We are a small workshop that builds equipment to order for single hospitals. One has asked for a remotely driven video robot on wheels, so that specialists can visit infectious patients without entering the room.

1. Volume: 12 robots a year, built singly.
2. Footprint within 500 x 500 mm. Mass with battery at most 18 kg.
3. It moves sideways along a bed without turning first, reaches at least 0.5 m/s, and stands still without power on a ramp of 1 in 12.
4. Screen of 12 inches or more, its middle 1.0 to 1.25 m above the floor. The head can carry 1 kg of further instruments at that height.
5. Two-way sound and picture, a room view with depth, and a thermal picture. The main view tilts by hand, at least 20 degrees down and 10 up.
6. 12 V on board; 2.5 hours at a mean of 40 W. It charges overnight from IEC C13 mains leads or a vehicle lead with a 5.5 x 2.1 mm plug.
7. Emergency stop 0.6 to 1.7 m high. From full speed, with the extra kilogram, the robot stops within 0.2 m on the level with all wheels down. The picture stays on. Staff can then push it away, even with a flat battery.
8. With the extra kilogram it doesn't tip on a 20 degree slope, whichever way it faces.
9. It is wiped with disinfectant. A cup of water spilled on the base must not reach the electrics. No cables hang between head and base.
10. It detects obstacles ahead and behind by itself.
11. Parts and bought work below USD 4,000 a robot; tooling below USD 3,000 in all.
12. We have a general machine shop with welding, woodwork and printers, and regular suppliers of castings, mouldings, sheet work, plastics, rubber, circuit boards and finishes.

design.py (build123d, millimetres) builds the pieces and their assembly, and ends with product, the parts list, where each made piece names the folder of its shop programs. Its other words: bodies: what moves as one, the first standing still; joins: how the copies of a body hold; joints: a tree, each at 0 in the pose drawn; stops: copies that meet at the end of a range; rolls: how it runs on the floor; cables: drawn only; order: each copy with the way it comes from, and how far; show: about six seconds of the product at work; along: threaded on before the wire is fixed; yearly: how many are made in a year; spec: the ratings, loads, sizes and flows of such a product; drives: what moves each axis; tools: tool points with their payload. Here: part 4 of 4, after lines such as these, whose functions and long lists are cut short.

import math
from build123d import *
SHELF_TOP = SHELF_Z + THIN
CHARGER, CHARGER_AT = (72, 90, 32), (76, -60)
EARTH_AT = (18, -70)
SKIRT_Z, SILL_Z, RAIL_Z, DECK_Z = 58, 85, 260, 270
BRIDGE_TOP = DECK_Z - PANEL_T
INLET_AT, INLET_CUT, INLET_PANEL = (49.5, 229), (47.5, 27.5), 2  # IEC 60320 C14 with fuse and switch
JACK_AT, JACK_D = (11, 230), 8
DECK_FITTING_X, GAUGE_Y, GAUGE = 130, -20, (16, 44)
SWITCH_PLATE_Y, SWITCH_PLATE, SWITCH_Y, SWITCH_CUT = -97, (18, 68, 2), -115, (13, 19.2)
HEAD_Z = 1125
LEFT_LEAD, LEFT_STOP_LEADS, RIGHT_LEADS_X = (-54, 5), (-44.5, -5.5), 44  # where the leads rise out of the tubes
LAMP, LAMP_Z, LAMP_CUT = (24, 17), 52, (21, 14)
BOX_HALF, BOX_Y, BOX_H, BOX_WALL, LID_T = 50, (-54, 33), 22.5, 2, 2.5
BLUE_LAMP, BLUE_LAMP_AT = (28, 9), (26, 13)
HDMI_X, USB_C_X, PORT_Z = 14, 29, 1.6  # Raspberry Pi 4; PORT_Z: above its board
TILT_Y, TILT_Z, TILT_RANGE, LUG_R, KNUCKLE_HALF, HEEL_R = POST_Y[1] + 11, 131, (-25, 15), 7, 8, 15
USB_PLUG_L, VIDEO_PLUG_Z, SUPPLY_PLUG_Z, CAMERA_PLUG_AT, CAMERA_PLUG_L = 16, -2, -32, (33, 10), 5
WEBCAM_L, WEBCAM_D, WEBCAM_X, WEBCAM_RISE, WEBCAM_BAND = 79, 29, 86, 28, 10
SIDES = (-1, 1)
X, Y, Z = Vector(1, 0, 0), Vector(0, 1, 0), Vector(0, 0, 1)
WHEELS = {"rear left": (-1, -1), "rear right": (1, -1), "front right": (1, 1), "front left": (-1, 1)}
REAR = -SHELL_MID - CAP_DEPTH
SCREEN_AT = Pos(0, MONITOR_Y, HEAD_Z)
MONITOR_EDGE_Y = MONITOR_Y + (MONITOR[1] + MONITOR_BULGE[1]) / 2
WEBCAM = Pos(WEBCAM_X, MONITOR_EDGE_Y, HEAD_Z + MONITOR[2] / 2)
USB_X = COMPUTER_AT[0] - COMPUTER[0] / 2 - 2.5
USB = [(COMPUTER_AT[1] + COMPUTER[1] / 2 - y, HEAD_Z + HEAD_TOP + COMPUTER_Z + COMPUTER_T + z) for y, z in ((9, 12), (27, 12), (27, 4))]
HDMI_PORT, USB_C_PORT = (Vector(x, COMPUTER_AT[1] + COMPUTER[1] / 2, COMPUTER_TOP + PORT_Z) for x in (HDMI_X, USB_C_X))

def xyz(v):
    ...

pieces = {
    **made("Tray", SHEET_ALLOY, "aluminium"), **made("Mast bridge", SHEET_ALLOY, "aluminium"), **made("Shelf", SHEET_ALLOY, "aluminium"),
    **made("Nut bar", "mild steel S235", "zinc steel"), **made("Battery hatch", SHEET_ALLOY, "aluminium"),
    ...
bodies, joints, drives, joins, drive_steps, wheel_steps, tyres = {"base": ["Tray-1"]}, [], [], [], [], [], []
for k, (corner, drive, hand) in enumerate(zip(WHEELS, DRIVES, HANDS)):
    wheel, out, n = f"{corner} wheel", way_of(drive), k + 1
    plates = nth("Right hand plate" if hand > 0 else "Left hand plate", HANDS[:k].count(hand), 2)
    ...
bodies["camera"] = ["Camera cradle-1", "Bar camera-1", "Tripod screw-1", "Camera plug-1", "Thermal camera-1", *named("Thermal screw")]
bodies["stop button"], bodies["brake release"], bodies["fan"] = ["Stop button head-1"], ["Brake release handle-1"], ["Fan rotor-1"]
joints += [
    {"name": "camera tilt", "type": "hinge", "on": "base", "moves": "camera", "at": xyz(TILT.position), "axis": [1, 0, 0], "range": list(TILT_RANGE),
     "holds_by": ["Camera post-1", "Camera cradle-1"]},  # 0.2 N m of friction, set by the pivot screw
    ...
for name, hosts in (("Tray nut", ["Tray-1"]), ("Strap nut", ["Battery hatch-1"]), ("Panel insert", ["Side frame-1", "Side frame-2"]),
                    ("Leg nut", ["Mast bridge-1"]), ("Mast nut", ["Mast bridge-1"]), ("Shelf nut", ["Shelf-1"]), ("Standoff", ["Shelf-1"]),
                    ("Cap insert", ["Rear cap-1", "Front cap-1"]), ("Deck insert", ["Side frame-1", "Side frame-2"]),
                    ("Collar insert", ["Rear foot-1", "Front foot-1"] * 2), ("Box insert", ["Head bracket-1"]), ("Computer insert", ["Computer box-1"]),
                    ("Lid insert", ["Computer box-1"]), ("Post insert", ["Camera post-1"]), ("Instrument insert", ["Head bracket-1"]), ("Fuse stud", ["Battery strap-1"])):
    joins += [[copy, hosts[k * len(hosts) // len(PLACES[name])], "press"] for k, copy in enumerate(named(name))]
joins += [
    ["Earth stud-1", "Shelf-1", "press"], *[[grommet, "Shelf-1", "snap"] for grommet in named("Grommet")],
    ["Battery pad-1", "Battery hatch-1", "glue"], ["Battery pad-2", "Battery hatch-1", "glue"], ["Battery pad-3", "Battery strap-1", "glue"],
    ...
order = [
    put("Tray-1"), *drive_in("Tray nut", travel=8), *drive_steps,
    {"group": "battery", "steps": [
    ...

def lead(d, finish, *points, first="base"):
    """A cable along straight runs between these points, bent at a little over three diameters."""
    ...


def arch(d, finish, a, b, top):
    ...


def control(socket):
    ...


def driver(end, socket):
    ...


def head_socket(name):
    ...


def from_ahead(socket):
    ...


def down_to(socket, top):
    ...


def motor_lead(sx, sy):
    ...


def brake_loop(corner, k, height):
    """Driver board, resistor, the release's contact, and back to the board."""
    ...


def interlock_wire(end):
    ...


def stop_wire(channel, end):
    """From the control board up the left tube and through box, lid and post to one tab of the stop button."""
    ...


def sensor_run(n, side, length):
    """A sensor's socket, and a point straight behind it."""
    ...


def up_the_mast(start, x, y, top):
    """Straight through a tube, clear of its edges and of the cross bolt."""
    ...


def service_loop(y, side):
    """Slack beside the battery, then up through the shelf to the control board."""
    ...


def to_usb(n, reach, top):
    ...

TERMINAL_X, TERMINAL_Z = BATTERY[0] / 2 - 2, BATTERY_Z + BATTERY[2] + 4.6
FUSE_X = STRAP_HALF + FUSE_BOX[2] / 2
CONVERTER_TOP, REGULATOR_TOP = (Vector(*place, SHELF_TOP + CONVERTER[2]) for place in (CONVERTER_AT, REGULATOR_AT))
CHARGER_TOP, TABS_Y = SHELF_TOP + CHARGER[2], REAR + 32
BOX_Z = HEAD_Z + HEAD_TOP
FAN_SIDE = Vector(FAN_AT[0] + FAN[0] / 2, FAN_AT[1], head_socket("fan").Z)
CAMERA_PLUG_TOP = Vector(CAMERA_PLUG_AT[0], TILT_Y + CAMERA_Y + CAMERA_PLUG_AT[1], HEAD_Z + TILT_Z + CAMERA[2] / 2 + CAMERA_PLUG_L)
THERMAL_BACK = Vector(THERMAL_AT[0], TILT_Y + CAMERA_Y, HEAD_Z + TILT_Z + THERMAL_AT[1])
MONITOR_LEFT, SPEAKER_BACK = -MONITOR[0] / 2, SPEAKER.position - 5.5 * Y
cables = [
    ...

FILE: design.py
    lead(3.5, "black", (TERMINAL_X, -35, TERMINAL_Z), (FUSE_X, -35, TERMINAL_Z), *service_loop(-35, -1)),
    # Mains: inlet to rocker, rocker to charger, earth
    *[lead(2.4, colour, (INLET_AT[0] - 15.5, TABS_Y, INLET_AT[1] + 7 * s), (INLET_AT[0] - 15.5, TABS_Y + 10, INLET_AT[1] + 7 * s),
           (INLET_AT[0] + 10.5, TABS_Y + 10, INLET_AT[1] + 4 * s), (INLET_AT[0] + 10.5, TABS_Y, INLET_AT[1] + 4 * s)) for s, colour in ((1, "brown"), (-1, "blue"))],
    *[lead(3, colour, (INLET_AT[0] + 17.5, TABS_Y, INLET_AT[1] + 4 * s), (INLET_AT[0] + 17.5, TABS_Y + 25, INLET_AT[1] + 4 * s),
           *down_to(Vector(CHARGER_AT[0] + 4 * s, CHARGER_AT[1] - 38, CHARGER_TOP), INLET_AT[1] + 4 * s)) for s, colour in ((1, "brown"), (-1, "blue"))],
    lead(2.8, "green", (INLET_AT[0] - 11.5, TABS_Y, INLET_AT[1]), (INLET_AT[0] - 11.5, -140, INLET_AT[1]), (EARTH_AT[0], -115, 200),
         (EARTH_AT[0], -115, SHELF_TOP + 2.5), (EARTH_AT[0], EARTH_AT[1] - 15, SHELF_TOP + 2.5)),
    # Charge, logic and switches
    arch(4, "red", Vector(CHARGER_AT[0] - 20, CHARGER_AT[1] + 36, CHARGER_TOP), control("charger"), 212),
    lead(3.5, "black", (JACK_AT[0], REAR + 13, JACK_AT[1]), (JACK_AT[0], -150, JACK_AT[1]), *down_to(Vector(CHARGER_AT[0] - 24, CHARGER_AT[1] - 38, CHARGER_TOP), 218)),
    arch(4, "red", CONVERTER_TOP + (-8, -16, 0), control("converter"), 200),
    arch(4, "red", Vector(DECK_FITTING_X, SWITCH_Y + 3.5, DECK_Z - 18), control("main switch"), 226),
    arch(2.5, "black", Vector(DECK_FITTING_X - 4, GAUGE_Y, BRIDGE_TOP), control("gauge"), 219),
    arch(3, "red", REGULATOR_TOP + (-8, 20, 0), control("regulator"), 230),
    # Stop button, brake release and brake loops
    *[stop_wire(channel, end) for channel in SIDES for end in SIDES],
    *[interlock_wire(end) for end in SIDES],
    *[wire for k, corner in enumerate(("front right", "front left", "rear right", "rear left")) for wire in brake_loop(corner, k, 214 + 4 * k)],
    # Drives
    *[arch(4.5, "red", control(f"{end} power"), driver(s, "power"), 210) for s, end in ((1, "front"), (-1, "rear"))],
    *[arch(4, "grey", control(f"{end} signal"), driver(s, "signal"), 197) for s, end in ((1, "front"), (-1, "rear"))],
    *[motor_lead(sx, sy) for sx, sy in WHEELS.values()],
    # Range sensors
    lead(2.5, "black", *sensor_run(0, -1, 25), (control("rear sensors").X, -120, 228), *down_to(control("rear sensors"), 228)),
    lead(2.5, "black", *sensor_run(5, 1, 25), (control("front sensors").X, 120, 228), *down_to(control("front sensors"), 228)),
    *[lead(2.5, "black", *sensor_run(n, 1, 16), *sensor_run(n + 1, -1, 16)[::-1]) for n in (0, 1, 3, 4)],
    # Mast: 12 V to the monitor on the left; 5 V and the serial link to the computer on the right
    lead(3, "black", *up_the_mast(REGULATOR_TOP + (8, -8, 0), *LEFT_LEAD, BOX_Z + 8), (-95, 9, BOX_Z + 8), (-116, 11, BOX_Z - 10),
         (-128, 24, HEAD_Z), (MONITOR_LEFT - 5, 24, HEAD_Z + SUPPLY_PLUG_Z + 8), (MONITOR_LEFT - 5, MONITOR_EDGE_Y - 5, HEAD_Z + SUPPLY_PLUG_Z + 8)),
    *[lead(2.2, colour, *up_the_mast(CONVERTER_TOP + (8, y - 22, 0), RIGHT_LEADS_X, y, z), (RIGHT_LEADS_X, y + 14.2, z), (USB_C_X + 7.5, y + 14.2, z))
      for colour, y, z in (("black", 4.2, USB_C_PORT.Z + 1.3), ("red", 7, USB_C_PORT.Z - 1.3))],
    lead(2.4, "grey", *up_the_mast(control("link"), RIGHT_LEADS_X, -5, head_socket("link").Z), *from_ahead(head_socket("link"))),
    # Head: video, cameras, lamps, speaker, fan
    lead(4, "black", (HDMI_X - 16, 18.5, BOX_Z + 8), (-25, 18.5, BOX_Z + 8), (-62, 16, BOX_Z + 8), (-95, 16, BOX_Z + 8), (-122, 18, BOX_Z - 14),
         (-140, 19, HEAD_Z - 6), (-183, 19, HEAD_Z - 17), (-183, MONITOR_EDGE_Y, HEAD_Z + VIDEO_PLUG_Z - 4), (MONITOR_LEFT - 10, MONITOR_EDGE_Y, HEAD_Z + VIDEO_PLUG_Z)),
    lead(3, "black", THERMAL_BACK, THERMAL_BACK - 26 * Y, (THERMAL_BACK.X - 6, 22, BOX_Z + 39), (-66, USB[0][0], BOX_Z + 39), *to_usb(0, 40, BOX_Z + 38), first="camera"),
    lead(3, "black", CAMERA_PLUG_TOP, CAMERA_PLUG_TOP + 11 * Z, CAMERA_PLUG_TOP + (26, -30, 11), (68, 16, BOX_Z + 31), (30, -4, BOX_Z + 31), (-40, USB[2][0] + 5, BOX_Z + 31),
         (USB_X - 52, USB[2][0] + 5, BOX_Z + 31), *to_usb(2, 52, BOX_Z + 31)[1:], first="camera"),
    lead(3, "black", WEBCAM.position + (0, -WEBCAM_D / 2, WEBCAM_RISE), WEBCAM.position + (0, -50, WEBCAM_RISE), (20, USB[1][0], BOX_Z + 38), *to_usb(1, 30, BOX_Z + 38)),
    *[lead(1, colour, (d - 7, -8, HEAD_Z + LAMP_Z), (d - 7, 0, HEAD_Z + LAMP_Z), (d - 14, 14.5, HEAD_Z + LAMP_Z), (d - 14, 14.5, BOX_Z + 14),
           *from_ahead(head_socket("status lamp") + d * X)) for d, colour in ((-0.6, "red"), (0.6, "black"))],
    *[lead(1.5, colour, SPEAKER_BACK + d * Y, (4, SPEAKER_BACK.Y + d, SPEAKER_BACK.Z), (4, SPEAKER_BACK.Y + d, BOX_Z + 14), (-d - 9, SPEAKER_BACK.Y + d, BOX_Z + 14),
           *from_ahead(head_socket("speaker") - d * X)) for d, colour in ((-1, "red"), (1, "grey"))],  # its amplifier's supply, and the sound
    *[lead(1, colour, head_socket("blue lamp") + d * Y, head_socket("blue lamp") + (10 + d, d, 1), head_socket("blue lamp") + (10 + d, -11, 1),
           (17.5 + d, BOX_Y[0] + 4.5, BOX_Z + BLUE_LAMP_AT[1] + 4)) for d, colour in ((-0.6, "red"), (0.6, "black"))],
    *[lead(1, colour, FAN_SIDE + d * Y, FAN_SIDE + (4.5 + d, d, 0), FAN_SIDE + (4.5 + d, -18 - d, 0), head_socket("fan") + (d, 7.4 - d, 0), head_socket("fan") + d * X)
      for d, colour in ((-0.6, "red"), (0.6, "black"))],
]


product = {
    "name": "Hospital telepresence robot",
    "yearly": 12,
    "pieces": pieces,
    "bodies": bodies,
    "joins": joins,
    "joints": joints,
    "stops": [{"joint": "camera tilt", "at": end, "between": ["Camera cradle-1", "Camera post-1"]} for end in TILT_RANGE],
    "drives": drives,
    "rolls": {"along": [0, 1, 0], "wheels": tyres},
    "tools": [{"on": "Head bracket-1", "at": xyz(SCREEN_AT.position), "payload_kg": 1}],  # it has no tool: a reserve for what is hung on the head
    "cables": cables,
    "order": order,
    "show": [{"move": {"roll": 500}, "seconds": 2}, {"move": {"camera tilt": TILT_RANGE[0]}, "seconds": 1}, {"light": True, "seconds": 0.5},
             {"move": {"camera tilt": 0}, "seconds": 1}, {"move": {"roll": 0}, "seconds": 2}],
    "spec": {"size": [410, 480, 1295], "grams": 17000, "volts": 12, "watts": 40, "run_hours": 2.5},
}
